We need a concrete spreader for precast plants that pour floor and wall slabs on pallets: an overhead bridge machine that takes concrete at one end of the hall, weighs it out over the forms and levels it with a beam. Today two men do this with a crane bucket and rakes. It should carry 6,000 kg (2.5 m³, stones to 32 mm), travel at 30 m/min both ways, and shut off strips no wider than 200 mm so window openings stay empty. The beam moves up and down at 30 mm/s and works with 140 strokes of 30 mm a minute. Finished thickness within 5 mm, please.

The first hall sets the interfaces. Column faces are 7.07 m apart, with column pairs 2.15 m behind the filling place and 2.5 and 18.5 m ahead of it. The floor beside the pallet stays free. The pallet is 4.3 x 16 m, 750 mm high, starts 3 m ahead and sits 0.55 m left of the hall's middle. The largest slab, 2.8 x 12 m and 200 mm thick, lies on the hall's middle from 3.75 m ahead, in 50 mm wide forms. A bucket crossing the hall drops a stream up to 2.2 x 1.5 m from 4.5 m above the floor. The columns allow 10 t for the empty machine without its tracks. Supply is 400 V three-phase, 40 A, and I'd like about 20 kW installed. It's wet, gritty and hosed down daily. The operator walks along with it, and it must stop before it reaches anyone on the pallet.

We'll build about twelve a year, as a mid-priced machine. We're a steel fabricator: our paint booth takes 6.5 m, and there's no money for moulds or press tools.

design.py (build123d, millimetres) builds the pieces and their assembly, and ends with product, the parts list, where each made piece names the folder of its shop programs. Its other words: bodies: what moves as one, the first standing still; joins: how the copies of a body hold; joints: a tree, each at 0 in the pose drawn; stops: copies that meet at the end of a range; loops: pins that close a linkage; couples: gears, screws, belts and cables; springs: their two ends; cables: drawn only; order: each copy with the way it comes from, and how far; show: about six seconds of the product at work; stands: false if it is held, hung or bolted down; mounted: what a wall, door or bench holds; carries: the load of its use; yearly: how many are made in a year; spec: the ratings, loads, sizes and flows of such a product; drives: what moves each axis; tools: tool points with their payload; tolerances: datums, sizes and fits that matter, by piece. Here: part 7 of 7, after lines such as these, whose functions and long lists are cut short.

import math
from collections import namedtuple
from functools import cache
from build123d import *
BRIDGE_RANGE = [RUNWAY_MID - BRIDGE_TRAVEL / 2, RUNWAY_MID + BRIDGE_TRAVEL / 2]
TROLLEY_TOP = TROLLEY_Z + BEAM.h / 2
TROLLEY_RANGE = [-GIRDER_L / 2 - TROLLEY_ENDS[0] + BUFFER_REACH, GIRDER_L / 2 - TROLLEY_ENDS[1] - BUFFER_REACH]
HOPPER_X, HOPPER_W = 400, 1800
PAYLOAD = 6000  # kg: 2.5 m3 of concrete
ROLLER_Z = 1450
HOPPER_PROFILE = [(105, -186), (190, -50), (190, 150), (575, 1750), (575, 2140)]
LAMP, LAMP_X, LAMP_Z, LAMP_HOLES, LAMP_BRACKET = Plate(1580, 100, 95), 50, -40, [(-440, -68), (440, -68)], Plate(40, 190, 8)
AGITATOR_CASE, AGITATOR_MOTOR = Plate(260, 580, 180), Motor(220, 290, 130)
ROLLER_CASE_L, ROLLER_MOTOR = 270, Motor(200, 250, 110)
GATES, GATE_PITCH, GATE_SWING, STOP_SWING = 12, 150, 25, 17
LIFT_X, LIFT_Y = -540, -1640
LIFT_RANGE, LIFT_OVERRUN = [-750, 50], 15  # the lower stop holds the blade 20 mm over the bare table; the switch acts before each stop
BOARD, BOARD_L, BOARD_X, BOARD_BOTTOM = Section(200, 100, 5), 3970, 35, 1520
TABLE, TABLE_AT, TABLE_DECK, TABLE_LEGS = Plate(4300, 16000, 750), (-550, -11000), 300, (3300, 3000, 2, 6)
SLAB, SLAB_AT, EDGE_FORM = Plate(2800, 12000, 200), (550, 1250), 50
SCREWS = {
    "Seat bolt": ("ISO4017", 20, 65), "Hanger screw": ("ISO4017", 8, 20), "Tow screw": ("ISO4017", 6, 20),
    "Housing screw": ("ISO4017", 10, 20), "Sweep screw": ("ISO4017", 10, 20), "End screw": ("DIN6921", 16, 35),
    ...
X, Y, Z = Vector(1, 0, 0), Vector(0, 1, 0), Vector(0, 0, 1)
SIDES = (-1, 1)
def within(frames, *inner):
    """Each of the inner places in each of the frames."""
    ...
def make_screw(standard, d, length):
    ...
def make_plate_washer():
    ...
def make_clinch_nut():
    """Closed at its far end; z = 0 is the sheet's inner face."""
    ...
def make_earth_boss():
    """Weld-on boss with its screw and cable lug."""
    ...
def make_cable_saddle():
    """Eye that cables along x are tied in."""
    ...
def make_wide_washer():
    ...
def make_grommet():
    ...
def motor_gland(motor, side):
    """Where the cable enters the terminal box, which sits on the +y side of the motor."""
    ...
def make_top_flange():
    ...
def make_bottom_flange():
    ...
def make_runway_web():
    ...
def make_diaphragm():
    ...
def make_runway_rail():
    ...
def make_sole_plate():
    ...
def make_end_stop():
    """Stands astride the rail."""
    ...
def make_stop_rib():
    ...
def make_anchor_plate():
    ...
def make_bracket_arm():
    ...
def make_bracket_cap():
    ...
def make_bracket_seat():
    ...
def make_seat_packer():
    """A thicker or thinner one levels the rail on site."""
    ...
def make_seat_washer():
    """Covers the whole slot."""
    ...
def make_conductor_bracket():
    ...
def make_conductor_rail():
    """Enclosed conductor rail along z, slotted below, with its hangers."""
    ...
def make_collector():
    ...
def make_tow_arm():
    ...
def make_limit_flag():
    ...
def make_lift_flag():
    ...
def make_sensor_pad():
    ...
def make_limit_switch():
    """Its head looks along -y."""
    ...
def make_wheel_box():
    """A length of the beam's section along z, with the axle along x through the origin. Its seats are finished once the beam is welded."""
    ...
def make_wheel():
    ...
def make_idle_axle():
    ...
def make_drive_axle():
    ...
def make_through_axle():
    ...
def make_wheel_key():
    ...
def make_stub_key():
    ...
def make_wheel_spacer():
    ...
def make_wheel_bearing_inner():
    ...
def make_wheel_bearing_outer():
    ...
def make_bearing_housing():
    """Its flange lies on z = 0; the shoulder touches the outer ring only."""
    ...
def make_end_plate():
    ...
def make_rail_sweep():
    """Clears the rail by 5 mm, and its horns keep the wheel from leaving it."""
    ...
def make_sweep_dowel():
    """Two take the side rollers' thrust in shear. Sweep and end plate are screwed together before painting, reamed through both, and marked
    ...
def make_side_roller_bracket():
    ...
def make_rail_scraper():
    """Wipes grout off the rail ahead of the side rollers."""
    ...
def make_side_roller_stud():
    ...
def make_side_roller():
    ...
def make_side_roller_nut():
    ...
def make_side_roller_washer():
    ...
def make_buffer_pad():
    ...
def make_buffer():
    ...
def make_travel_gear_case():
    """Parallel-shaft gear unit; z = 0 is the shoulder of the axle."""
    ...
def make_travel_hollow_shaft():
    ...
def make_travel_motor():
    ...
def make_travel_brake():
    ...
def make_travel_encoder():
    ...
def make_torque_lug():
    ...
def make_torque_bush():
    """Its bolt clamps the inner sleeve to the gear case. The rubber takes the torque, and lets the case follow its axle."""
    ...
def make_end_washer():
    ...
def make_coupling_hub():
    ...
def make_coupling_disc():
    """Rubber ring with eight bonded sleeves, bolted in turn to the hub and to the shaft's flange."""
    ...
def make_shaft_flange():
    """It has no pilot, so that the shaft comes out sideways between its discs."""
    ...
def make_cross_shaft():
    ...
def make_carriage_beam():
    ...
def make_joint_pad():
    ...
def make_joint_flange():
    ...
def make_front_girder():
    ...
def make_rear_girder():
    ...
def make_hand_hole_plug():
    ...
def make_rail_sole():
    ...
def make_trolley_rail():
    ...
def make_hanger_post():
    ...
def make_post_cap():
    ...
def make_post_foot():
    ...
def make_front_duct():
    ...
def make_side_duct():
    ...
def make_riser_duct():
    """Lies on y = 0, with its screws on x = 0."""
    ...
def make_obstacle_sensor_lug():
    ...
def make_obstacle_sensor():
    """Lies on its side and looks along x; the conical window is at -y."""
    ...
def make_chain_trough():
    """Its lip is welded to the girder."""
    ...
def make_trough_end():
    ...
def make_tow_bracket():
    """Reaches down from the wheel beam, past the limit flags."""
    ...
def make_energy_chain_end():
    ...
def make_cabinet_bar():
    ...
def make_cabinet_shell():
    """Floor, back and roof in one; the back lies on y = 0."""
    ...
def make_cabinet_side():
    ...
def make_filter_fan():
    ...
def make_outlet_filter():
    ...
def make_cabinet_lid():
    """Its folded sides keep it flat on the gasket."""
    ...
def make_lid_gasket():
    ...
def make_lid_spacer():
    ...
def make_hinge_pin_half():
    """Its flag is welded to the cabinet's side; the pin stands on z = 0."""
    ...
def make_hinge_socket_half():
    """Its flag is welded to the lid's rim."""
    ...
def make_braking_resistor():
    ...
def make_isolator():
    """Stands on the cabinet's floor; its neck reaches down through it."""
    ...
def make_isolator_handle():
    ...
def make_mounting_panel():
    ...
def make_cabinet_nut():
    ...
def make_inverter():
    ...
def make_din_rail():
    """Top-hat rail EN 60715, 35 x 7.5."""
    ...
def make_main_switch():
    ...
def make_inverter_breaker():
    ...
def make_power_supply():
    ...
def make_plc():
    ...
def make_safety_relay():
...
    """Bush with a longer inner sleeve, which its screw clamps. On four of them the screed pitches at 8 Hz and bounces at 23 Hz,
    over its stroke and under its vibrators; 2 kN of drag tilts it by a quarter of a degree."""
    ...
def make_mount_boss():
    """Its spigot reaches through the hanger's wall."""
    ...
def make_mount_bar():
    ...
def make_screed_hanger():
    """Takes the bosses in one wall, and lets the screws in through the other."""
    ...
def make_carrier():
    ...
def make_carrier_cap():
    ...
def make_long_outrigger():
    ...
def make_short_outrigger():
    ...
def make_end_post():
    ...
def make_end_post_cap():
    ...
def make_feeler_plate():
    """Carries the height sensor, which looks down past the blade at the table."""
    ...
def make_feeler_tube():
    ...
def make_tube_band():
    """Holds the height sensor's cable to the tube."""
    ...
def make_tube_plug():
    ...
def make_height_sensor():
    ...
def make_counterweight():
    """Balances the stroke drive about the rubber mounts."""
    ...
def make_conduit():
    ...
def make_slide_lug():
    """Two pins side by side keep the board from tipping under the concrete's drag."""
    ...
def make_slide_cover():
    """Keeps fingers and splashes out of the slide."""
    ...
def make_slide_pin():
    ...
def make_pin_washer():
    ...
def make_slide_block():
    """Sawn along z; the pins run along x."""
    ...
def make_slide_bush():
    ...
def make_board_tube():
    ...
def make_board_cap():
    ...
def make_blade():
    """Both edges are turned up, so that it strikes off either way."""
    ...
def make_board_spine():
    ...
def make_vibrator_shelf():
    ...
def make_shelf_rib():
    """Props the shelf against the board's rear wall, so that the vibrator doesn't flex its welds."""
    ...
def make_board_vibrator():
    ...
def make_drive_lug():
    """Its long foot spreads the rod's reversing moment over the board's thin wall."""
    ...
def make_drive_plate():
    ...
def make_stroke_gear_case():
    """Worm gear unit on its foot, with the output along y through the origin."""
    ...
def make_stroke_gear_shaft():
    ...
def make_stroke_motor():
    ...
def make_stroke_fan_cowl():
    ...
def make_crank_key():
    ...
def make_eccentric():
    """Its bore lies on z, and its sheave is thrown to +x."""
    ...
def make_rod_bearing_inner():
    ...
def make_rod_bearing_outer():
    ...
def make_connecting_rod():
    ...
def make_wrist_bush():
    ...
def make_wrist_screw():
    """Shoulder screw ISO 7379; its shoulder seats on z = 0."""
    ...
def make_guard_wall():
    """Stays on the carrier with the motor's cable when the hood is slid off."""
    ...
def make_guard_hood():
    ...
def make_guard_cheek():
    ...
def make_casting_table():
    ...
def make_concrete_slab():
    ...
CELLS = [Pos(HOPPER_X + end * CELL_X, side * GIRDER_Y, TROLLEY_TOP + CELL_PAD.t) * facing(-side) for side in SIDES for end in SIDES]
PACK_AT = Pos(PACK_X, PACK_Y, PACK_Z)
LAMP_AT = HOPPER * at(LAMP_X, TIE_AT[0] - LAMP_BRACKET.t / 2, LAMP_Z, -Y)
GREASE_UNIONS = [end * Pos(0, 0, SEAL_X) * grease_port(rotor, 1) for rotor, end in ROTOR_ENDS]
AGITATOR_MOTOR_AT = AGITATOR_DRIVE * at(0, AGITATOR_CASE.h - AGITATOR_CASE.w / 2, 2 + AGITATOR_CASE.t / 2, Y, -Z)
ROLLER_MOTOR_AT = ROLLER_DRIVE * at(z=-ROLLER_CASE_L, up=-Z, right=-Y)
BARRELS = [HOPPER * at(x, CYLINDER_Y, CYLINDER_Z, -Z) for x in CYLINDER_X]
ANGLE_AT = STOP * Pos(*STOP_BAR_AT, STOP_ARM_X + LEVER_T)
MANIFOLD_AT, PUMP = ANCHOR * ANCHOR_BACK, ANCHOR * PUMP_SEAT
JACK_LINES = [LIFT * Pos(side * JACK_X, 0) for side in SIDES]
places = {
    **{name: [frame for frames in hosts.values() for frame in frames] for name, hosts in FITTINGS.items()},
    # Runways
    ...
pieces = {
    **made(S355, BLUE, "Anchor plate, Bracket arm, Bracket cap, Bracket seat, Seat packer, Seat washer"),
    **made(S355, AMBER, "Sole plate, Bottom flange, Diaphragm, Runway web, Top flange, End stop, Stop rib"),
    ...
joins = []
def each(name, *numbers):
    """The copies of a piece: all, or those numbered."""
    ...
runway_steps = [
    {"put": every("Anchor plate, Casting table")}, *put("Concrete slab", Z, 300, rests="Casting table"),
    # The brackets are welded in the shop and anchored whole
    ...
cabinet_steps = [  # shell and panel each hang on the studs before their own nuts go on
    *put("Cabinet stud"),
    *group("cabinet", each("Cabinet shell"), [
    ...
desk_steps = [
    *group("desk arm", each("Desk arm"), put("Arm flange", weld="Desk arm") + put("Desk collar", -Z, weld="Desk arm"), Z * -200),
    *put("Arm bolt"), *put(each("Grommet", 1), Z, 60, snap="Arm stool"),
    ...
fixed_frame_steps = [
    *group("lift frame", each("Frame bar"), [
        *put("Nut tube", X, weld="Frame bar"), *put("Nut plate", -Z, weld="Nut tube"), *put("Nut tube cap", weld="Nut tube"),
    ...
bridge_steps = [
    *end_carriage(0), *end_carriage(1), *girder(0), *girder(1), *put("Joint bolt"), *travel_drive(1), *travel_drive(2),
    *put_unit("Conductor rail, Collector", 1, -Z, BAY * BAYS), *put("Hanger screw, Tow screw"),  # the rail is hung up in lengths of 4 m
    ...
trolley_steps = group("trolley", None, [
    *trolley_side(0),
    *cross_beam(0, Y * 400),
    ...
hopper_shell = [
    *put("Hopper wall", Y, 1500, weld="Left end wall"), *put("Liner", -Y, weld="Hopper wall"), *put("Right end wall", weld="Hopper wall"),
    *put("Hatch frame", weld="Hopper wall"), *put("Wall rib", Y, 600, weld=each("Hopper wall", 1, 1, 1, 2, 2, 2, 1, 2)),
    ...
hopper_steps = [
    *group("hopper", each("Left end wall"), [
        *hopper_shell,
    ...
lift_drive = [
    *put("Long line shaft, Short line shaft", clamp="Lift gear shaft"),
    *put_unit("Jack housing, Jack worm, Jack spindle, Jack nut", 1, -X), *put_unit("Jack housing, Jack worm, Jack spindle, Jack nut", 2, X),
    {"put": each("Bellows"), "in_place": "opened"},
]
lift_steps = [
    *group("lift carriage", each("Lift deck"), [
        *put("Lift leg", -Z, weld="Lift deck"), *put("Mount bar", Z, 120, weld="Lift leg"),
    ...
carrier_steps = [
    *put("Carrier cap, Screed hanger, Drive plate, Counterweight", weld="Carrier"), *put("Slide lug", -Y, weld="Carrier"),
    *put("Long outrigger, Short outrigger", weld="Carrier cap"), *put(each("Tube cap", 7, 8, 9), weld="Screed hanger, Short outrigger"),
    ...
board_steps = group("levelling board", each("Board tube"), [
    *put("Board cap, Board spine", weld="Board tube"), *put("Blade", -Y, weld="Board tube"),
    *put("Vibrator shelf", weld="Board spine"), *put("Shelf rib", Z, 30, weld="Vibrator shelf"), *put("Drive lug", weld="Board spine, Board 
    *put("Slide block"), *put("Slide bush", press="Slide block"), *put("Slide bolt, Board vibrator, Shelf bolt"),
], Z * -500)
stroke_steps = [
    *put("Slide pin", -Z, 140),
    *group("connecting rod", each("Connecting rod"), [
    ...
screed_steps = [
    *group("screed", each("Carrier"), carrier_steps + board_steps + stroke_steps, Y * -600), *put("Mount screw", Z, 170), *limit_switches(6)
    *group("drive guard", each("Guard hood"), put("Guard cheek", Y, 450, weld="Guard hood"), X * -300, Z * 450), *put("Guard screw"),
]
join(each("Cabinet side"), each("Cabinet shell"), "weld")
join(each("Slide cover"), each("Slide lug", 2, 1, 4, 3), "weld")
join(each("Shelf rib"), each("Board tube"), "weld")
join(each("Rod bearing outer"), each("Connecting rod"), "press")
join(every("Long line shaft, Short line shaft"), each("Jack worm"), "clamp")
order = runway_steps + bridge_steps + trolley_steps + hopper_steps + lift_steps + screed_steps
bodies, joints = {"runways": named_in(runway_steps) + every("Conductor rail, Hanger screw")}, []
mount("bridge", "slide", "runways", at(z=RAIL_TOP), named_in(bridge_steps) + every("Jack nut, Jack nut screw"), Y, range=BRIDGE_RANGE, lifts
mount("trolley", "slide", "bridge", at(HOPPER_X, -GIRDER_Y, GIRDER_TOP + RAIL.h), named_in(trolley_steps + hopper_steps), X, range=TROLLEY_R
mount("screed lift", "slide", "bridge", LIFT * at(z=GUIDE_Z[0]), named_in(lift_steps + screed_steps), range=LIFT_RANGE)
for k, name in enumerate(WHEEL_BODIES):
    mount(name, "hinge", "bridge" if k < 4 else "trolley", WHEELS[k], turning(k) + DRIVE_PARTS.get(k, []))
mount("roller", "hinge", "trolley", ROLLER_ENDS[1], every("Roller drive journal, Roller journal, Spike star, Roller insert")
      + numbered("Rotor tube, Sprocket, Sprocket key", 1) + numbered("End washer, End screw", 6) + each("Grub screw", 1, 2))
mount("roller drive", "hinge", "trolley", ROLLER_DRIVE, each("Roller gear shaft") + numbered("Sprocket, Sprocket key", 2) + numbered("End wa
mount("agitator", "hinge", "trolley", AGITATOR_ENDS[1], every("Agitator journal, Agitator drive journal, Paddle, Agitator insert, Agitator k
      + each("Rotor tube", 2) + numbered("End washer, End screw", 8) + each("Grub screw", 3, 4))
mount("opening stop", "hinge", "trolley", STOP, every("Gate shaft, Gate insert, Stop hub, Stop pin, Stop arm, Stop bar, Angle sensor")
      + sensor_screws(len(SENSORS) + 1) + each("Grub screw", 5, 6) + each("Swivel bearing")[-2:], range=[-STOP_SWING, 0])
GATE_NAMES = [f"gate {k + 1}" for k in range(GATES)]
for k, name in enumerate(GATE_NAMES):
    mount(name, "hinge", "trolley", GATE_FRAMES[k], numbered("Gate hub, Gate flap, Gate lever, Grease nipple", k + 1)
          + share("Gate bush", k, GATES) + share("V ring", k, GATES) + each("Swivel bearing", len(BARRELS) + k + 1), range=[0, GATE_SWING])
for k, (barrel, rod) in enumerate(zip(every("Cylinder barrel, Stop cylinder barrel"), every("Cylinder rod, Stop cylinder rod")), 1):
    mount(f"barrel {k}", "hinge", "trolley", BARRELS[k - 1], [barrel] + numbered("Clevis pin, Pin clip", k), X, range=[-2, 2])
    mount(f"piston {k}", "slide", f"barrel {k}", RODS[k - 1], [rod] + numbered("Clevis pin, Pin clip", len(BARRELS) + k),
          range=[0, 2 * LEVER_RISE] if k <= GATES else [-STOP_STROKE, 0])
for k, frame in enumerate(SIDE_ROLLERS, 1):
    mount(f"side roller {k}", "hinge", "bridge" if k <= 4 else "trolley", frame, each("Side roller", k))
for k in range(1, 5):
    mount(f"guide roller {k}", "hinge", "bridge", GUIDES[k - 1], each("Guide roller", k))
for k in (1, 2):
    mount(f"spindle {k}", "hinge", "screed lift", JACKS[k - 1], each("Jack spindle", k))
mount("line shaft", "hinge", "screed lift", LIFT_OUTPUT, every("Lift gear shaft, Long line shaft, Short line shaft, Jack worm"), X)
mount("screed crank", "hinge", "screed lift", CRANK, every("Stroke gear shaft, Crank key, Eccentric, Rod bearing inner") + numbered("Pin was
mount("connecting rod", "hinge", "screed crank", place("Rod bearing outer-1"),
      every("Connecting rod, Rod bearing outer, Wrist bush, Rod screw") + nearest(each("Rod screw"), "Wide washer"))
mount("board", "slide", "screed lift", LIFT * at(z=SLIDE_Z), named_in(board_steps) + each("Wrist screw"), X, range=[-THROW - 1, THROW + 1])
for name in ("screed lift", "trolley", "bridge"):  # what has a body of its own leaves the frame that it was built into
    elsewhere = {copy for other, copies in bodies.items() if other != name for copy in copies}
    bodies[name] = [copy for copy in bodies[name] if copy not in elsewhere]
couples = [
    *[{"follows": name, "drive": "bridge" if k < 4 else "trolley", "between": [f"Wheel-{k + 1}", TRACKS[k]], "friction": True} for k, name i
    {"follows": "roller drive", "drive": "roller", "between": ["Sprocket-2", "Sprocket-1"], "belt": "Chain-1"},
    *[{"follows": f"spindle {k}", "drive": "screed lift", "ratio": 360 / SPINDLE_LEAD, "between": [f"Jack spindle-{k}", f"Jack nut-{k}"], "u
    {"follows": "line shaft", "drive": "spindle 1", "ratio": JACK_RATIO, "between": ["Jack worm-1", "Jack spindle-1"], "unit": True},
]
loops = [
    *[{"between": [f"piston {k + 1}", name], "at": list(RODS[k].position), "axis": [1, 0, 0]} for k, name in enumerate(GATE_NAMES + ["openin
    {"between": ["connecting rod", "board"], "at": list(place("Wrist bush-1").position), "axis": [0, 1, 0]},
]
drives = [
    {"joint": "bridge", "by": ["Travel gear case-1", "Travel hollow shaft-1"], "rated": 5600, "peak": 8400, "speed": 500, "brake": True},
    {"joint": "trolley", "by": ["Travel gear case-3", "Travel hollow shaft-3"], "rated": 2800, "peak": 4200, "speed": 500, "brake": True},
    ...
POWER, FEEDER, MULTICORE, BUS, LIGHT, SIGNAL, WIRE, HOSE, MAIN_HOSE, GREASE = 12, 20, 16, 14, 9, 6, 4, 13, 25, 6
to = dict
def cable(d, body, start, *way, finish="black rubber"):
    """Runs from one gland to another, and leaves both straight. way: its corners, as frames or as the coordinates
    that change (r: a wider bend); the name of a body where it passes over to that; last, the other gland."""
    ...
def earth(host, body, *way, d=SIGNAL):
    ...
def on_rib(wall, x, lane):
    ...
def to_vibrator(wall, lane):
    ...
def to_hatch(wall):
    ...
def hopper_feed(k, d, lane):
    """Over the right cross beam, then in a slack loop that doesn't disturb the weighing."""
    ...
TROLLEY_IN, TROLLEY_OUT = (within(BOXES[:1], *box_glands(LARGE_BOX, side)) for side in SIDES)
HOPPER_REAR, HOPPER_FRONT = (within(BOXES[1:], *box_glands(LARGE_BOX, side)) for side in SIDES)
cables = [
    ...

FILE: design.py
    cable(SIGNAL, "trolley", CELLS[3] * CELL_GLAND, to(y=1215), to(z=TROLLEY_TOP + 6), to(x=TROLLEY_OUT[1].position.X), to(y=1400, z=TROLLEY_TOP + 18), TROLLEY_OUT[1]),
    # Hopper
    hopper_feed(0, FEEDER, -23.5), hopper_feed(1, MULTICORE, -5), hopper_feed(2, BUS, 10.5),
    cable(POWER, "trolley", HOPPER_REAR[5], to(x=1470), to(y=-132, z=2595), AGITATOR_MOTOR_AT * motor_gland(AGITATOR_MOTOR, 1)),
    cable(POWER, "trolley", HOPPER_REAR[6], to(y=60, z=2430), to(y=760), to(x=1240), on_rib(1, -700, -1), on_rib(1, 250, -1), to(x=-105, y=682),
          ROLLER_MOTOR_AT * motor_gland(ROLLER_MOTOR, -1)),
    cable(LIGHT, "trolley", HOPPER_REAR[7], to(y=60, z=2500), to(y=700), to(x=1240), on_rib(1, -700, 1), *to_vibrator(1, 1)),
    cable(LIGHT, "trolley", HOPPER_FRONT[7], to(y=-620), to(x=1240), on_rib(0, 700, 0), *to_vibrator(0, 0)),
    cable(SIGNAL, "trolley", HOPPER_REAR[8], to(y=60, z=2520), to(y=720), to(x=1240), on_rib(1, -700, -2.2), *to_hatch(1)),
    cable(SIGNAL, "trolley", HOPPER_FRONT[5], to(y=-620), to(x=1240), on_rib(0, 700, -2.2), *to_hatch(0)),
    cable(LIGHT, "trolley", HOPPER_REAR[3], to(x=1450), to(z=2050), to(x=1332, y=-420, z=1850), to(y=-364, z=ROLLER_Z + LAMP_Z), LAMP_AT * LAMP_GLAND),
    cable(POWER, "trolley", HOPPER_REAR[2], to(y=450), to(y=665, z=1952), to(x=780), MANIFOLD_AT * VALVE_PLUG * Pos(0, 0, 50), MANIFOLD_AT * VALVE_PLUG),
    cable(SIGNAL, "trolley", MANIFOLD_AT * PUMP_SOCKET, to(x=-30), to(z=(PUMP * PUMP_PLUG).position.Z), PUMP * PUMP_PLUG * Pos(0, 0, 50), PUMP * PUMP_PLUG),
    cable(SIGNAL, "trolley", MANIFOLD_AT * ANGLE_SOCKET, to(x=800), to(x=950, y=452, z=1690), to(x=1430), to(y=330, z=1640),
          "opening stop", ANGLE_AT * ANGLE_PLUG * Pos(60, 0, 110), ANGLE_AT * ANGLE_PLUG),
    earth("Right end wall-1", "trolley", to(y=-660), to(x=HOPPER_FRONT[8].position.X, z=HOPPER_FRONT[8].position.Z), HOPPER_FRONT[8]),
    # Oil: in work the accumulator shuts all gates at once with 1.5 l. Their rod sides get 10 bar; with a full hopper twelve press on the stop
    # with 5.3 kN m, which its two cylinders move or hold at 92 bar. With the accumulator full, the pump runs unloaded.
    # After a power cut the hand pump draws from the return hose, and the overrides work the gates, so that the hopper can be emptied.
    *[cable(MAIN_HOSE, "trolley", PACK_AT * port, to(y=720), to(z=2300), to(x=900 - 50 * k, z=union.position.Z), to(y=union.position.Y), union)
      for k, (port, union) in enumerate(zip(PACK_PORTS[::-1], within([MANIFOLD_AT], *FEED_UNIONS)))],
    *[cable(HOSE, "trolley", MANIFOLD_AT * valve, f"barrel {k + 1}", barrel * union * Pos(0, 0, 100 + 35 * port), barrel * union)
      for k, barrel in enumerate(BARRELS) for port, (valve, union) in enumerate(zip(VALVE_UNIONS[k], CYLINDER_UNIONS))],
    # Grease
    *[cable(GREASE, "trolley", PUMP * outlet, to(z=level), to(x=union.position.X), to(z=union.position.Z + 75), to(y=0), union * Pos(0, 0, 18), finish="white plastic")
      for outlet, union, level in zip(PUMP_OUTLETS, [GREASE_UNIONS[k] for k in (2, 0, 1, 3)], (1840, 1825, 1825, 1840))],
]


def copies(name, shape):
    return [frame * shape for frame in places[name]]


if __name__ == "__main__":
    assembly = Compound(children=[
        *copies("Clinch nut", make_clinch_nut()),  # Clinch nut
        *copies("Earth boss", make_earth_boss()),  # Earth boss
        *copies("Cable saddle", make_cable_saddle()),  # Cable saddle
        *copies("Anchor plate", make_anchor_plate()),  # Anchor plate
        *copies("Bracket arm", make_bracket_arm()),  # Bracket arm
        *copies("Bracket cap", make_bracket_cap()),  # Bracket cap
        *copies("Bracket seat", make_bracket_seat()),  # Bracket seat
        *copies("Seat packer", make_seat_packer()),  # Seat packer
        *copies("Seat washer", make_seat_washer()),  # Seat washer
        *copies("Seat bolt", make_screw(*SCREWS["Seat bolt"])),  # Seat bolt
        *copies("Sole plate", make_sole_plate()),  # Sole plate
        *copies("Bottom flange", make_bottom_flange()),  # Bottom flange
        *copies("Diaphragm", make_diaphragm()),  # Diaphragm
        *copies("Runway web", make_runway_web()),  # Runway web
        *copies("Top flange", make_top_flange()),  # Top flange
        *copies("Runway rail", make_runway_rail()),  # Runway rail
        *copies("End stop", make_end_stop()),  # End stop
        *copies("Stop rib", make_stop_rib()),  # Stop rib
        *copies("Conductor bracket", make_conductor_bracket()),  # Conductor bracket
        *copies("Hanger screw", make_screw(*SCREWS["Hanger screw"])),  # Hanger screw
        *copies("Conductor rail", make_conductor_rail()),  # Conductor rail
        *copies("Collector", make_collector()),  # Collector
        *copies("Tow arm", make_tow_arm()),  # Tow arm
        *copies("Tow screw", make_screw(*SCREWS["Tow screw"])),  # Tow screw
        *copies("Limit flag", make_limit_flag()),  # Limit flag
        *copies("Lift flag", make_lift_flag()),  # Lift flag
        *copies("Sensor pad", make_sensor_pad()),  # Sensor pad
        *copies("Limit switch", make_limit_switch()),  # Limit switch
        *copies("Sensor screw", make_screw(*SCREWS["Sensor screw"])),  # Sensor screw
        *copies("Wheel box", make_wheel_box()),  # Wheel box
        *copies("Wheel", make_wheel()),  # Wheel
        *copies("Idle axle", make_idle_axle()),  # Idle axle
        *copies("Drive axle", make_drive_axle()),  # Drive axle
        *copies("Through axle", make_through_axle()),  # Through axle
        *copies("Wheel key", make_wheel_key()),  # Wheel key
        *copies("Stub key", make_stub_key()),  # Stub key
        *copies("Wheel spacer", make_wheel_spacer()),  # Wheel spacer
        *copies("Wheel bearing inner", make_wheel_bearing_inner()),  # Wheel bearing inner
        *copies("Wheel bearing outer", make_wheel_bearing_outer()),  # Wheel bearing outer
        *copies("Bearing housing", make_bearing_housing()),  # Bearing housing
        *copies("Housing screw", make_screw(*SCREWS["Housing screw"])),  # Housing screw
        *copies("End plate", make_end_plate()),  # End plate
        *copies("Rail sweep", make_rail_sweep()),  # Rail sweep
        *copies("Sweep screw", make_screw(*SCREWS["Sweep screw"])),  # Sweep screw
        *copies("Sweep dowel", make_sweep_dowel()),  # Sweep dowel
        *copies("Side roller bracket", make_side_roller_bracket()),  # Side roller bracket
        *copies("Side roller stud", make_side_roller_stud()),  # Side roller stud
        *copies("Side roller", make_side_roller()),  # Side roller
        *copies("Side roller washer", make_side_roller_washer()),  # Side roller washer
        *copies("Side roller nut", make_side_roller_nut()),  # Side roller nut
        *copies("Rail scraper", make_rail_scraper()),  # Rail scraper
        *copies("Wide washer", make_wide_washer()),  # Wide washer
        *copies("Scraper screw", make_screw(*SCREWS["Scraper screw"])),  # Scraper screw
        *copies("Buffer pad", make_buffer_pad()),  # Buffer pad
        *copies("Buffer", make_buffer()),  # Buffer
        *copies("Travel gear case", make_travel_gear_case()),  # Travel gear case
        *copies("Travel hollow shaft", make_travel_hollow_shaft()),  # Travel hollow shaft
        *copies("Travel motor", make_travel_motor()),  # Travel motor
        *copies("Travel brake", make_travel_brake()),  # Travel brake
        *copies("Travel encoder", make_travel_encoder()),  # Travel encoder
        *copies("Torque lug", make_torque_lug()),  # Torque lug
        *copies("Torque bush", make_torque_bush()),  # Torque bush
        *copies("Torque bolt", make_screw(*SCREWS["Torque bolt"])),  # Torque bolt
        *copies("End washer", make_end_washer()),  # End washer
        *copies("End screw", make_screw(*SCREWS["End screw"])),  # End screw
        *copies("Coupling hub", make_coupling_hub()),  # Coupling hub
        *copies("Coupling disc", make_coupling_disc()),  # Coupling disc
        *copies("Disc screw", make_screw(*SCREWS["Disc screw"])),  # Disc screw
        *copies("Shaft flange", make_shaft_flange()),  # Shaft flange
        *copies("Cross shaft", make_cross_shaft()),  # Cross shaft
        *copies("Coupling bolt", make_screw(*SCREWS["Coupling bolt"])),  # Coupling bolt
        *copies("Carriage beam", make_carriage_beam()),  # Carriage beam
        *copies("Joint pad", make_joint_pad()),  # Joint pad
        *copies("Joint flange", make_joint_flange()),  # Joint flange
        *copies("Joint bolt", make_screw(*SCREWS["Joint bolt"])),  # Joint bolt
        *copies("Front girder", make_front_girder()),  # Front girder
        *copies("Rear girder", make_rear_girder()),  # Rear girder
        *copies("Hand hole plug", make_hand_hole_plug()),  # Hand hole plug
        *copies("Rail sole", make_rail_sole()),  # Rail sole
        *copies("Trolley rail", make_trolley_rail()),  # Trolley rail
        *copies("Hanger post", make_hanger_post()),  # Hanger post
        *copies("Post cap", make_post_cap()),  # Post cap
        *copies("Post foot", make_post_foot()),  # Post foot
        *copies("Front duct", make_front_duct()),  # Front duct
        *copies("Side duct", make_side_duct()),  # Side duct
        *copies("Riser duct", make_riser_duct()),  # Riser duct
        *copies("Chain trough", make_chain_trough()),  # Chain trough
        *copies("Trough end", make_trough_end()),  # Trough end
        *copies("Tow bracket", make_tow_bracket()),  # Tow bracket
        *copies("Energy chain end", make_energy_chain_end()),  # Energy chain end
        *copies("Chain end screw", make_screw(*SCREWS["Chain end screw"])),  # Chain end screw
        *copies("Duct screw", make_screw(*SCREWS["Duct screw"])),  # Duct screw
        *copies("Cabinet bar", make_cabinet_bar()),  # Cabinet bar
        *copies("Cabinet shell", make_cabinet_shell()),  # Cabinet shell
        *copies("Cabinet side", make_cabinet_side()),  # Cabinet side
        *copies("Filter fan", make_filter_fan()),  # Filter fan
        *copies("Outlet filter", make_outlet_filter()),  # Outlet filter
        *copies("Vent screw", make_screw(*SCREWS["Vent screw"])),  # Vent screw
        *copies("Lid gasket", make_lid_gasket()),  # Lid gasket
        *copies("Lid spacer", make_lid_spacer()),  # Lid spacer
        *copies("Cabinet lid", make_cabinet_lid()),  # Cabinet lid
        *copies("Lid screw", make_screw(*SCREWS["Lid screw"])),  # Lid screw
        *copies("Isolator", make_isolator()),  # Isolator
        *copies("Isolator handle", make_isolator_handle()),  # Isolator handle
        *copies("Hinge pin half", make_hinge_pin_half()),  # Hinge pin half
        *copies("Hinge socket half", make_hinge_socket_half()),  # Hinge socket half
        *copies("Braking resistor", make_braking_resistor()),  # Braking resistor
        *copies("Resistor screw", make_screw(*SCREWS["Resistor screw"])),  # Resistor screw
        *copies("Cabinet stud", make_screw(*SCREWS["Cabinet stud"])),  # Cabinet stud
        *copies("Cabinet nut", make_cabinet_nut()),  # Cabinet nut
        *copies("Mounting panel", make_mounting_panel()),  # Mounting panel
        *copies("Inverter", make_inverter()),  # Inverter
        *copies("DIN rail", make_din_rail()),  # DIN rail
        *copies("Panel screw", make_screw(*SCREWS["Panel screw"])),  # Panel screw
        *copies("Rail screw", make_screw(*SCREWS["Rail screw"])),  # Rail screw
        *copies("Main switch", make_main_switch()),  # Main switch
        *copies("Inverter breaker", make_inverter_breaker()),  # Inverter breaker
        *copies("Power supply", make_power_supply()),  # Power supply
        *copies("PLC", make_plc()),  # PLC
        *copies("Safety relay", make_safety_relay()),  # Safety relay
        *copies("Weighing module", make_weighing_module()),  # Weighing module
        *copies("Terminal strip", make_terminal_strip()),  # Terminal strip
        *copies("Feeder strip", make_feeder_strip()),  # Feeder strip
        *copies("Control strip", make_control_strip()),  # Control strip
        *copies("Motor starter", make_motor_starter()),  # Motor starter
        *copies("Cable gland", make_cable_gland()),  # Cable gland
        *copies("Gland nut", make_gland_nut()),  # Gland nut
        *copies("Small gland", make_small_gland()),  # Small gland
        *copies("Small gland nut", make_small_gland_nut()),  # Small gland nut
        *copies("Arm stool", make_arm_stool()),  # Arm stool
        *copies("Grommet", make_grommet()),  # Grommet
        *copies("Stool plate", make_stool_plate()),  # Stool plate
        *copies("Arm flange", make_arm_flange()),  # Arm flange
        *copies("Arm bolt", make_screw(*SCREWS["Arm bolt"])),  # Arm bolt
        *copies("Desk arm", make_desk_arm()),  # Desk arm
        *copies("Desk collar", make_desk_collar()),  # Desk collar
        *copies("Desk shell", make_desk_shell()),  # Desk shell
        *copies("Desk side", make_desk_side()),  # Desk side
        *copies("Desk bolt", make_screw(*SCREWS["Desk bolt"])),  # Desk bolt
        *copies("Desk floor", make_desk_floor()),  # Desk floor
        *copies("Floor screw", make_screw(*SCREWS["Floor screw"])),  # Floor screw
        *copies("Terminal bar", make_terminal_bar()),  # Terminal bar
        *copies("Desk terminals", make_desk_terminals()),  # Desk terminals
        *copies("Terminal screw", make_screw(*SCREWS["Terminal screw"])),  # Terminal screw
        *copies("Display", make_display()),  # Display
        *copies("Display screw", make_screw(*SCREWS["Display screw"])),  # Display screw
        *copies("Push button", make_push_button()),  # Push button
        *copies("Joystick", make_joystick()),  # Joystick
        *copies("Stop button", make_stop_button()),  # Stop button
        *copies("Button nut", make_button_nut()),  # Button nut
        *copies("Trolley beam", make_trolley_beam()),  # Trolley beam
        *copies("Trolley nose", make_trolley_nose()),  # Trolley nose
        *copies("Cross beam", make_cross_beam()),  # Cross beam
        *copies("Cross plate", make_cross_plate()),  # Cross plate
        *copies("Cross beam screw", make_screw(*SCREWS["Cross beam screw"])),  # Cross beam screw
        *copies("Lifting eye", make_lifting_eye()),  # Lifting eye
        *copies("Cell pad", make_cell_pad()),  # Cell pad
        *copies("Load cell", make_load_cell()),  # Load cell
        *copies("Cell bolt", make_screw(*SCREWS["Cell bolt"])),  # Cell bolt
        *copies("Cell shoe", make_cell_shoe()),  # Cell shoe
        *copies("Shoe bolt", make_screw(*SCREWS["Shoe bolt"])),  # Shoe bolt
        *copies("Check post", make_check_post()),  # Check post
        *copies("Check block", make_check_block()),  # Check block
        *copies("Check rod", make_screw(*SCREWS["Check rod"])),  # Check rod
        *copies("Check nut", make_check_nut()),  # Check nut
        *copies("Check lug", make_check_lug()),  # Check lug
        *copies("Check screw", make_screw(*SCREWS["Check screw"])),  # Check screw
        *copies("Check screw nut", make_check_screw_nut()),  # Check screw nut
        *copies("Pack arm", make_pack_arm()),  # Pack arm
        *copies("Power pack", make_power_pack()),  # Power pack
        *copies("Pack bolt", make_screw(*SCREWS["Pack bolt"])),  # Pack bolt
        *copies("Box pad", make_box_pad()),  # Box pad
        *copies("Junction box", make_junction_box()),  # Junction box
        *copies("Box screw", make_screw(*SCREWS["Box screw"])),  # Box screw
        *copies("Hopper wall", make_hopper_wall()),  # Hopper wall
        *copies("Left end wall", make_left_end_wall()),  # Left end wall
        *copies("Right end wall", make_right_end_wall()),  # Right end wall
        *copies("Wall rib", make_wall_rib()),  # Wall rib
        *copies("Collar bearer", make_collar_bearer()),  # Collar bearer
        *copies("Collar bar", make_collar_bar()),  # Collar bar
        *copies("Collar cap", make_collar_cap()),  # Collar cap
        *copies("Funnel plate", make_funnel_plate()),  # Funnel plate
        *copies("Funnel edge tube", make_funnel_edge_tube()),  # Funnel edge tube
        *copies("Edge tube cap", make_edge_tube_cap()),  # Edge tube cap
        *copies("Funnel wing", make_funnel_wing()),  # Funnel wing
        *copies("Funnel rim", make_funnel_rim()),  # Funnel rim
        *copies("Grate bar", make_grate_bar()),  # Grate bar
        *copies("Grate rod", make_grate_rod()),  # Grate rod
        *copies("Grate ledge", make_grate_ledge()),  # Grate ledge
        *copies("Grate tab", make_grate_tab()),  # Grate tab
        *copies("Grate screw", make_screw(*SCREWS["Grate screw"])),  # Grate screw
        *copies("Hatch frame", make_hatch_frame()),  # Hatch frame
        *copies("Hatch gasket", make_hatch_gasket()),  # Hatch gasket
        *copies("Hatch washer", make_hatch_washer()),  # Hatch washer
        *copies("Cleaning hatch", make_cleaning_hatch()),  # Cleaning hatch
        *copies("Hatch handle", make_hatch_handle()),  # Hatch handle
        *copies("Hatch hook", make_hatch_hook()),  # Hatch hook
        *copies("Hatch switch pad", make_hatch_switch_pad()),  # Hatch switch pad
        *copies("Hatch switch", make_hatch_switch()),  # Hatch switch
        *copies("Hatch magnet", make_hatch_magnet()),  # Hatch magnet
        *copies("Switch screw", make_screw(*SCREWS["Switch screw"])),  # Switch screw
        *copies("Hatch screw", make_screw(*SCREWS["Hatch screw"])),  # Hatch screw
        *copies("Liner", make_liner()),  # Liner
        *copies("Vibrator beam", make_vibrator_beam()),  # Vibrator beam
        *copies("Vibrator pad", make_vibrator_pad()),  # Vibrator pad
        *copies("Hopper vibrator", make_hopper_vibrator()),  # Hopper vibrator
        *copies("Vibrator bolt", make_screw(*SCREWS["Vibrator bolt"])),  # Vibrator bolt
        *copies("Sealing lip", make_sealing_lip()),  # Sealing lip
        *copies("Lip bar", make_lip_bar()),  # Lip bar
        *copies("Gate seal", make_gate_seal()),  # Gate seal
        *copies("Gate seal bar", make_gate_seal_bar()),  # Gate seal bar
        *copies("Lip screw", make_screw(*SCREWS["Lip screw"])),  # Lip screw
        *copies("Obstacle sensor lug", make_obstacle_sensor_lug()),  # Obstacle sensor lug
        *copies("Obstacle sensor", make_obstacle_sensor()),  # Obstacle sensor
        *copies("Scanner screw", make_screw(*SCREWS["Scanner screw"])),  # Scanner screw
        *copies("Tie bar", make_tie_bar()),  # Tie bar
        *copies("Lamp bracket", make_lamp_bracket()),  # Lamp bracket
        *copies("Luminaire", make_luminaire()),  # Luminaire
        *copies("Lamp screw", make_screw(*SCREWS["Lamp screw"])),  # Lamp screw
        *copies("Rotor tube", make_rotor_tube()),  # Rotor tube
        *copies("Roller drive journal", make_roller_drive_journal()),  # Roller drive journal
        *copies("Roller journal", make_roller_journal()),  # Roller journal
        *copies("Agitator journal", make_agitator_journal()),  # Agitator journal
        *copies("Agitator drive journal", make_agitator_drive_journal()),  # Agitator drive journal
        *copies("Spike star", make_spike_star()),  # Spike star
        *copies("Paddle", make_paddle()),  # Paddle
        *copies("Roller plate", make_roller_plate()),  # Roller plate
        *copies("Agitator plate", make_agitator_plate()),  # Agitator plate
        *copies("Plate washer", make_plate_washer()),  # Plate washer
        *copies("Plate screw", make_screw(*SCREWS["Plate screw"])),  # Plate screw
        *copies("Roller gland", make_roller_gland()),  # Roller gland
        *copies("Agitator gland", make_agitator_gland()),  # Agitator gland
        *copies("Roller seal", make_roller_seal()),  # Roller seal
        *copies("Agitator seal", make_agitator_seal()),  # Agitator seal
        *copies("Grease union", make_grease_union()),  # Grease union
        *copies("Purge plug", make_screw(*SCREWS["Purge plug"])),  # Purge plug
        *copies("Roller bearing", make_roller_bearing()),  # Roller bearing
        *copies("Agitator bearing", make_agitator_bearing()),  # Agitator bearing
        *copies("Roller insert", make_roller_insert()),  # Roller insert
        *copies("Agitator insert", make_agitator_insert()),  # Agitator insert
        *copies("Grub screw", make_screw(*SCREWS["Grub screw"])),  # Grub screw
        *copies("Roller bearing bolt", make_screw(*SCREWS["Roller bearing bolt"])),  # Roller bearing bolt
        *copies("Agitator bearing bolt", make_screw(*SCREWS["Agitator bearing bolt"])),  # Agitator bearing bolt
        *copies("Agitator key", make_agitator_key()),  # Agitator key
        *copies("Agitator gear case", make_agitator_gear_case()),  # Agitator gear case
        *copies("Agitator hollow shaft", make_agitator_hollow_shaft()),  # Agitator hollow shaft
        *copies("Agitator motor", make_agitator_motor()),  # Agitator motor
        *copies("Agitator fan cowl", make_agitator_fan_cowl()),  # Agitator fan cowl
        *copies("Torque post", make_torque_post()),  # Torque post
        *copies("Torque post foot", make_torque_post_foot()),  # Torque post foot
        *copies("Torque post bolt", make_screw(*SCREWS["Torque post bolt"])),  # Torque post bolt
        *copies("Roller gear case", make_roller_gear_case()),  # Roller gear case
        *copies("Roller gear shaft", make_roller_gear_shaft()),  # Roller gear shaft
        *copies("Roller motor", make_roller_motor()),  # Roller motor
        *copies("Roller fan cowl", make_roller_fan_cowl()),  # Roller fan cowl
        *copies("Flange bolt", make_screw(*SCREWS["Flange bolt"])),  # Flange bolt
        *copies("Sprocket key", make_sprocket_key()),  # Sprocket key
        *copies("Sprocket", make_sprocket()),  # Sprocket
        *copies("Chain", make_chain()),  # Chain
        *copies("Chain guard plate", make_chain_guard_plate()),  # Chain guard plate
        *copies("Chain guard rim", make_chain_guard_rim()),  # Chain guard rim
        *copies("Chain guard back", make_chain_guard_back()),  # Chain guard back
        *copies("Guard spacer", make_guard_spacer()),  # Guard spacer
        *copies("Guard post", make_guard_post()),  # Guard post
        *copies("Chain guard screw", make_screw(*SCREWS["Chain guard screw"])),  # Chain guard screw
        *copies("Gate shaft", make_gate_shaft()),  # Gate shaft
        *copies("Gate bearing", make_gate_bearing()),  # Gate bearing
        *copies("Gate insert", make_gate_insert()),  # Gate insert
        *copies("Gate bearing bolt", make_screw(*SCREWS["Gate bearing bolt"])),  # Gate bearing bolt
        *copies("Gate bearing nut", make_gate_bearing_nut()),  # Gate bearing nut
        *copies("Gate knuckle", make_gate_knuckle()),  # Gate knuckle
        *copies("Knuckle bush", make_knuckle_bush()),  # Knuckle bush
        *copies("Thrust washer", make_thrust_washer()),  # Thrust washer
        *copies("Gate hub", make_gate_hub()),  # Gate hub
        *copies("Gate bush", make_gate_bush()),  # Gate bush
        *copies("V ring", make_v_ring()),  # V ring
        *copies("Grease nipple", make_grease_nipple()),  # Grease nipple
        *copies("Gate flap", make_gate_flap()),  # Gate flap
        *copies("Gate lever", make_gate_lever()),  # Gate lever
        *copies("Anchor beam", make_anchor_beam()),  # Anchor beam
        *copies("Anchor beam cap", make_anchor_beam_cap()),  # Anchor beam cap
        *copies("Cylinder lug", make_cylinder_lug()),  # Cylinder lug
        *copies("Swivel bearing", make_swivel_bearing()),  # Swivel bearing
        *copies("Cylinder barrel", make_cylinder_barrel()),  # Cylinder barrel
        *copies("Cylinder rod", make_cylinder_rod()),  # Cylinder rod
        *copies("Stop cylinder barrel", make_stop_cylinder_barrel()),  # Stop cylinder barrel
        *copies("Stop cylinder rod", make_cylinder_rod()),  # Stop cylinder rod
        *copies("Clevis pin", make_clevis_pin()),  # Clevis pin
        *copies("Pin clip", make_pin_clip()),  # Pin clip
        *copies("Stop hub", make_stop_hub()),  # Stop hub
        *copies("Stop pin", make_stop_pin()),  # Stop pin
        *copies("Stop arm", make_stop_arm()),  # Stop arm
        *copies("Stop bar", make_stop_bar()),  # Stop bar
        *copies("Angle sensor", make_angle_sensor()),  # Angle sensor
        *copies("Valve bank", make_valve_bank()),  # Valve bank
        *copies("Grease pump", make_grease_pump()),  # Grease pump
        *copies("Manifold bolt", make_screw(*SCREWS["Manifold bolt"])),  # Manifold bolt
        *copies("Lift pad", make_lift_pad()),  # Lift pad
        *copies("Lift flange", make_lift_flange()),  # Lift flange
        *copies("Lift bolt", make_screw(*SCREWS["Lift bolt"])),  # Lift bolt
        *copies("Upright", make_upright()),  # Upright
        *copies("Nut tube", make_nut_tube()),  # Nut tube
        *copies("Nut plate", make_nut_plate()),  # Nut plate
        *copies("Nut tube cap", make_nut_tube_cap()),  # Nut tube cap
        *copies("Frame bar", make_frame_bar()),  # Frame bar
        *copies("Frame eye", make_frame_eye()),  # Frame eye
        *copies("Guide bracket", make_guide_bracket()),  # Guide bracket
        *copies("Guide stud", make_guide_stud()),  # Guide stud
        *copies("Guide roller", make_guide_roller()),  # Guide roller
        *copies("Guide screw", make_screw(*SCREWS["Guide screw"])),  # Guide screw
        *copies("Lift post", make_lift_post()),  # Lift post
        *copies("Guide channel", make_guide_channel()),  # Guide channel
        *copies("Lift stop", make_lift_stop()),  # Lift stop
        *copies("Lift stop screw", make_screw(*SCREWS["Lift stop screw"])),  # Lift stop screw
        *copies("Lift cheek", make_lift_cheek()),  # Lift cheek
        *copies("Lift deck", make_lift_deck()),  # Lift deck
        *copies("Lift leg", make_lift_leg()),  # Lift leg
        *copies("Leg cover", make_leg_cover()),  # Leg cover

        *copies("Leg cover screw", make_screw(*SCREWS["Leg cover screw"])),  # Leg cover screw
        *copies("Leg bar", make_leg_bar()),  # Leg bar
        *copies("Tube cap", make_tube_cap()),  # Tube cap
        *copies("Jack housing", make_jack_housing()),  # Jack housing
        *copies("Jack worm", make_jack_worm()),  # Jack worm
        *copies("Jack spindle", make_jack_spindle()),  # Jack spindle
        *copies("Jack nut", make_jack_nut()),  # Jack nut
        *copies("Jack nut screw", make_screw(*SCREWS["Jack nut screw"])),  # Jack nut screw
        *copies("Bellows", make_bellows()),  # Bellows
        *copies("Lift gear case", make_lift_gear_case()),  # Lift gear case
        *copies("Lift gear shaft", make_lift_gear_shaft()),  # Lift gear shaft
        *copies("Lift motor", make_lift_motor()),  # Lift motor
        *copies("Lift brake", make_lift_brake()),  # Lift brake
        *copies("Lift encoder", make_lift_encoder()),  # Lift encoder
        *copies("Long line shaft", make_long_line_shaft()),  # Long line shaft
        *copies("Short line shaft", make_short_line_shaft()),  # Short line shaft
        *copies("Deck bolt", make_screw(*SCREWS["Deck bolt"])),  # Deck bolt
        *copies("Screed box pad", make_screed_box_pad()),  # Screed box pad
        *copies("Screed box", make_screed_box()),  # Screed box
        *copies("Rubber mount", make_rubber_mount()),  # Rubber mount
        *copies("Mount boss", make_mount_boss()),  # Mount boss
        *copies("Mount bar", make_mount_bar()),  # Mount bar
        *copies("Mount screw", make_screw(*SCREWS["Mount screw"])),  # Mount screw
        *copies("Screed hanger", make_screed_hanger()),  # Screed hanger
        *copies("Carrier", make_carrier()),  # Carrier
        *copies("Carrier cap", make_carrier_cap()),  # Carrier cap
        *copies("Long outrigger", make_long_outrigger()),  # Long outrigger
        *copies("Short outrigger", make_short_outrigger()),  # Short outrigger
        *copies("End post", make_end_post()),  # End post
        *copies("End post cap", make_end_post_cap()),  # End post cap
        *copies("Feeler plate", make_feeler_plate()),  # Feeler plate
        *copies("Feeler tube", make_feeler_tube()),  # Feeler tube
        *copies("Tube plug", make_tube_plug()),  # Tube plug
        *copies("Tube band", make_tube_band()),  # Tube band
        *copies("Height sensor", make_height_sensor()),  # Height sensor
        *copies("Counterweight", make_counterweight()),  # Counterweight
        *copies("Conduit", make_conduit()),  # Conduit
        *copies("Slide lug", make_slide_lug()),  # Slide lug
        *copies("Slide cover", make_slide_cover()),  # Slide cover
        *copies("Slide pin", make_slide_pin()),  # Slide pin
        *copies("Pin washer", make_pin_washer()),  # Pin washer
        *copies("Pin screw", make_screw(*SCREWS["Pin screw"])),  # Pin screw
        *copies("Slide block", make_slide_block()),  # Slide block
        *copies("Slide bush", make_slide_bush()),  # Slide bush
        *copies("Slide bolt", make_screw(*SCREWS["Slide bolt"])),  # Slide bolt
        *copies("Board tube", make_board_tube()),  # Board tube
        *copies("Board cap", make_board_cap()),  # Board cap
        *copies("Blade", make_blade()),  # Blade
        *copies("Board spine", make_board_spine()),  # Board spine
        *copies("Vibrator shelf", make_vibrator_shelf()),  # Vibrator shelf
        *copies("Shelf rib", make_shelf_rib()),  # Shelf rib
        *copies("Board vibrator", make_board_vibrator()),  # Board vibrator
        *copies("Shelf bolt", make_screw(*SCREWS["Shelf bolt"])),  # Shelf bolt
        *copies("Drive lug", make_drive_lug()),  # Drive lug
        *copies("Drive plate", make_drive_plate()),  # Drive plate
        *copies("Stroke gear case", make_stroke_gear_case()),  # Stroke gear case
        *copies("Stroke gear shaft", make_stroke_gear_shaft()),  # Stroke gear shaft
        *copies("Stroke motor", make_stroke_motor()),  # Stroke motor
        *copies("Stroke fan cowl", make_stroke_fan_cowl()),  # Stroke fan cowl
        *copies("Worm case bolt", make_screw(*SCREWS["Worm case bolt"])),  # Worm case bolt
        *copies("Crank key", make_crank_key()),  # Crank key
        *copies("Eccentric", make_eccentric()),  # Eccentric
        *copies("Rod bearing inner", make_rod_bearing_inner()),  # Rod bearing inner
        *copies("Rod bearing outer", make_rod_bearing_outer()),  # Rod bearing outer
        *copies("Connecting rod", make_connecting_rod()),  # Connecting rod
        *copies("Rod screw", make_screw(*SCREWS["Rod screw"])),  # Rod screw
        *copies("Wrist bush", make_wrist_bush()),  # Wrist bush
        *copies("Wrist screw", make_wrist_screw()),  # Wrist screw
        *copies("Guard wall", make_guard_wall()),  # Guard wall
        *copies("Guard hood", make_guard_hood()),  # Guard hood
        *copies("Guard cheek", make_guard_cheek()),  # Guard cheek
        *copies("Guard screw", make_screw(*SCREWS["Guard screw"])),  # Guard screw
        *copies("Casting table", make_casting_table()),  # Casting table
        *copies("Concrete slab", make_concrete_slab()),  # Concrete slab
    ])

TRIM = 8
OPEN, NARROW, SHUT = ({name: angle for name in GATE_NAMES} for angle in (GATE_SWING, GATE_SWING - TRIM, 0))
NEAR_EDGE, FAR_EDGE = (TABLE_AT[1] + SLAB_AT[1] + side * SLAB.h / 2 for side in SIDES)
STRIPS = [TABLE_AT[0] + SLAB_AT[0] - side * (SLAB.w - HOPPER_W) / 2 - HOPPER_X for side in SIDES]
product = {
    "name": "Bridge-type concrete spreader with levelling beam",
    "yearly": 12,
    "pieces": pieces,
    "bodies": bodies,
    "joins": joins,
    "joints": joints,
    "couples": couples,
    "loops": loops,
    "drives": drives,
    "stops": [{"joint": "bridge", "at": BRIDGE_RANGE[0], "between": ["Buffer-3", "End stop-3"]},
              {"joint": "bridge", "at": BRIDGE_RANGE[1], "between": ["Buffer-4", "End stop-4"]},
              {"joint": "trolley", "at": TROLLEY_RANGE[0], "between": ["Buffer-5", "Hanger post-1"]},
              {"joint": "trolley", "at": TROLLEY_RANGE[1], "between": ["Buffer-6", "Hanger post-2"]},
              {"joint": "screed lift", "at": LIFT_RANGE[1], "between": ["Lift stop-1", "Guide roller-1"]},
              {"joint": "screed lift", "at": LIFT_RANGE[0], "between": ["Lift stop-2", "Guide roller-2"]}],
    "springs": [{"copy": f"Bellows-{k + 1}", "from": ["screed lift", list(line.position + Z * BELLOWS_Z[0])], "to": ["bridge", list(line.position + Z * BELLOWS_Z[1])]}
                for k, line in enumerate(JACK_LINES)],
    "cables": cables,
    "tools": [{"on": "Hopper wall-1", "at": [HOPPER_X, 0, ROLLER_Z + HOPPER_PROFILE[0][1]], "payload_kg": PAYLOAD}],
    "order": order,
    "tolerances": {"together": [["End plate", "Rail sweep"], ["Stop hub", "Gate shaft"]]},
    "show": [
        {"move": {"bridge": FAR_EDGE - 200, "trolley": STRIPS[0], "agitator": 120}, "seconds": 1},
        {"move": OPEN, "seconds": 0.4},
        {"move": {"bridge": NEAR_EDGE + 200, "roller": 720, "agitator": 480}, "seconds": 1.6, "steady": True},
        {"move": {**NARROW, "opening stop": -TRIM, "trolley": STRIPS[1], "roller": 900, "agitator": 570}, "seconds": 0.6},
        {"move": {"bridge": FAR_EDGE - 200, "roller": 1620, "agitator": 930}, "seconds": 1.6, "steady": True},
        {"move": {**SHUT, "bridge": FAR_EDGE - LIFT_Y - 200, "trolley": -HOPPER_X, "screed lift": TABLE.t + SLAB.t + 1 - BOARD_BOTTOM}, "seconds": 0.8},
        {"move": {"bridge": NEAR_EDGE - LIFT_Y + 200, "screed crank": 1440}, "seconds": 1.8, "steady": True},
    ],
    "stands": False,
    "mounted": each("Anchor plate"),
    "carries": [{"on": each("Hopper wall"), "newtons": PAYLOAD * 9.81}],
    "spec": {
        "grams": 18_000_000,  # an estimate: 8 t for the machine and 10 t for the runways with their brackets
        "volts": 400,
        "watts": 20000,
    },
}
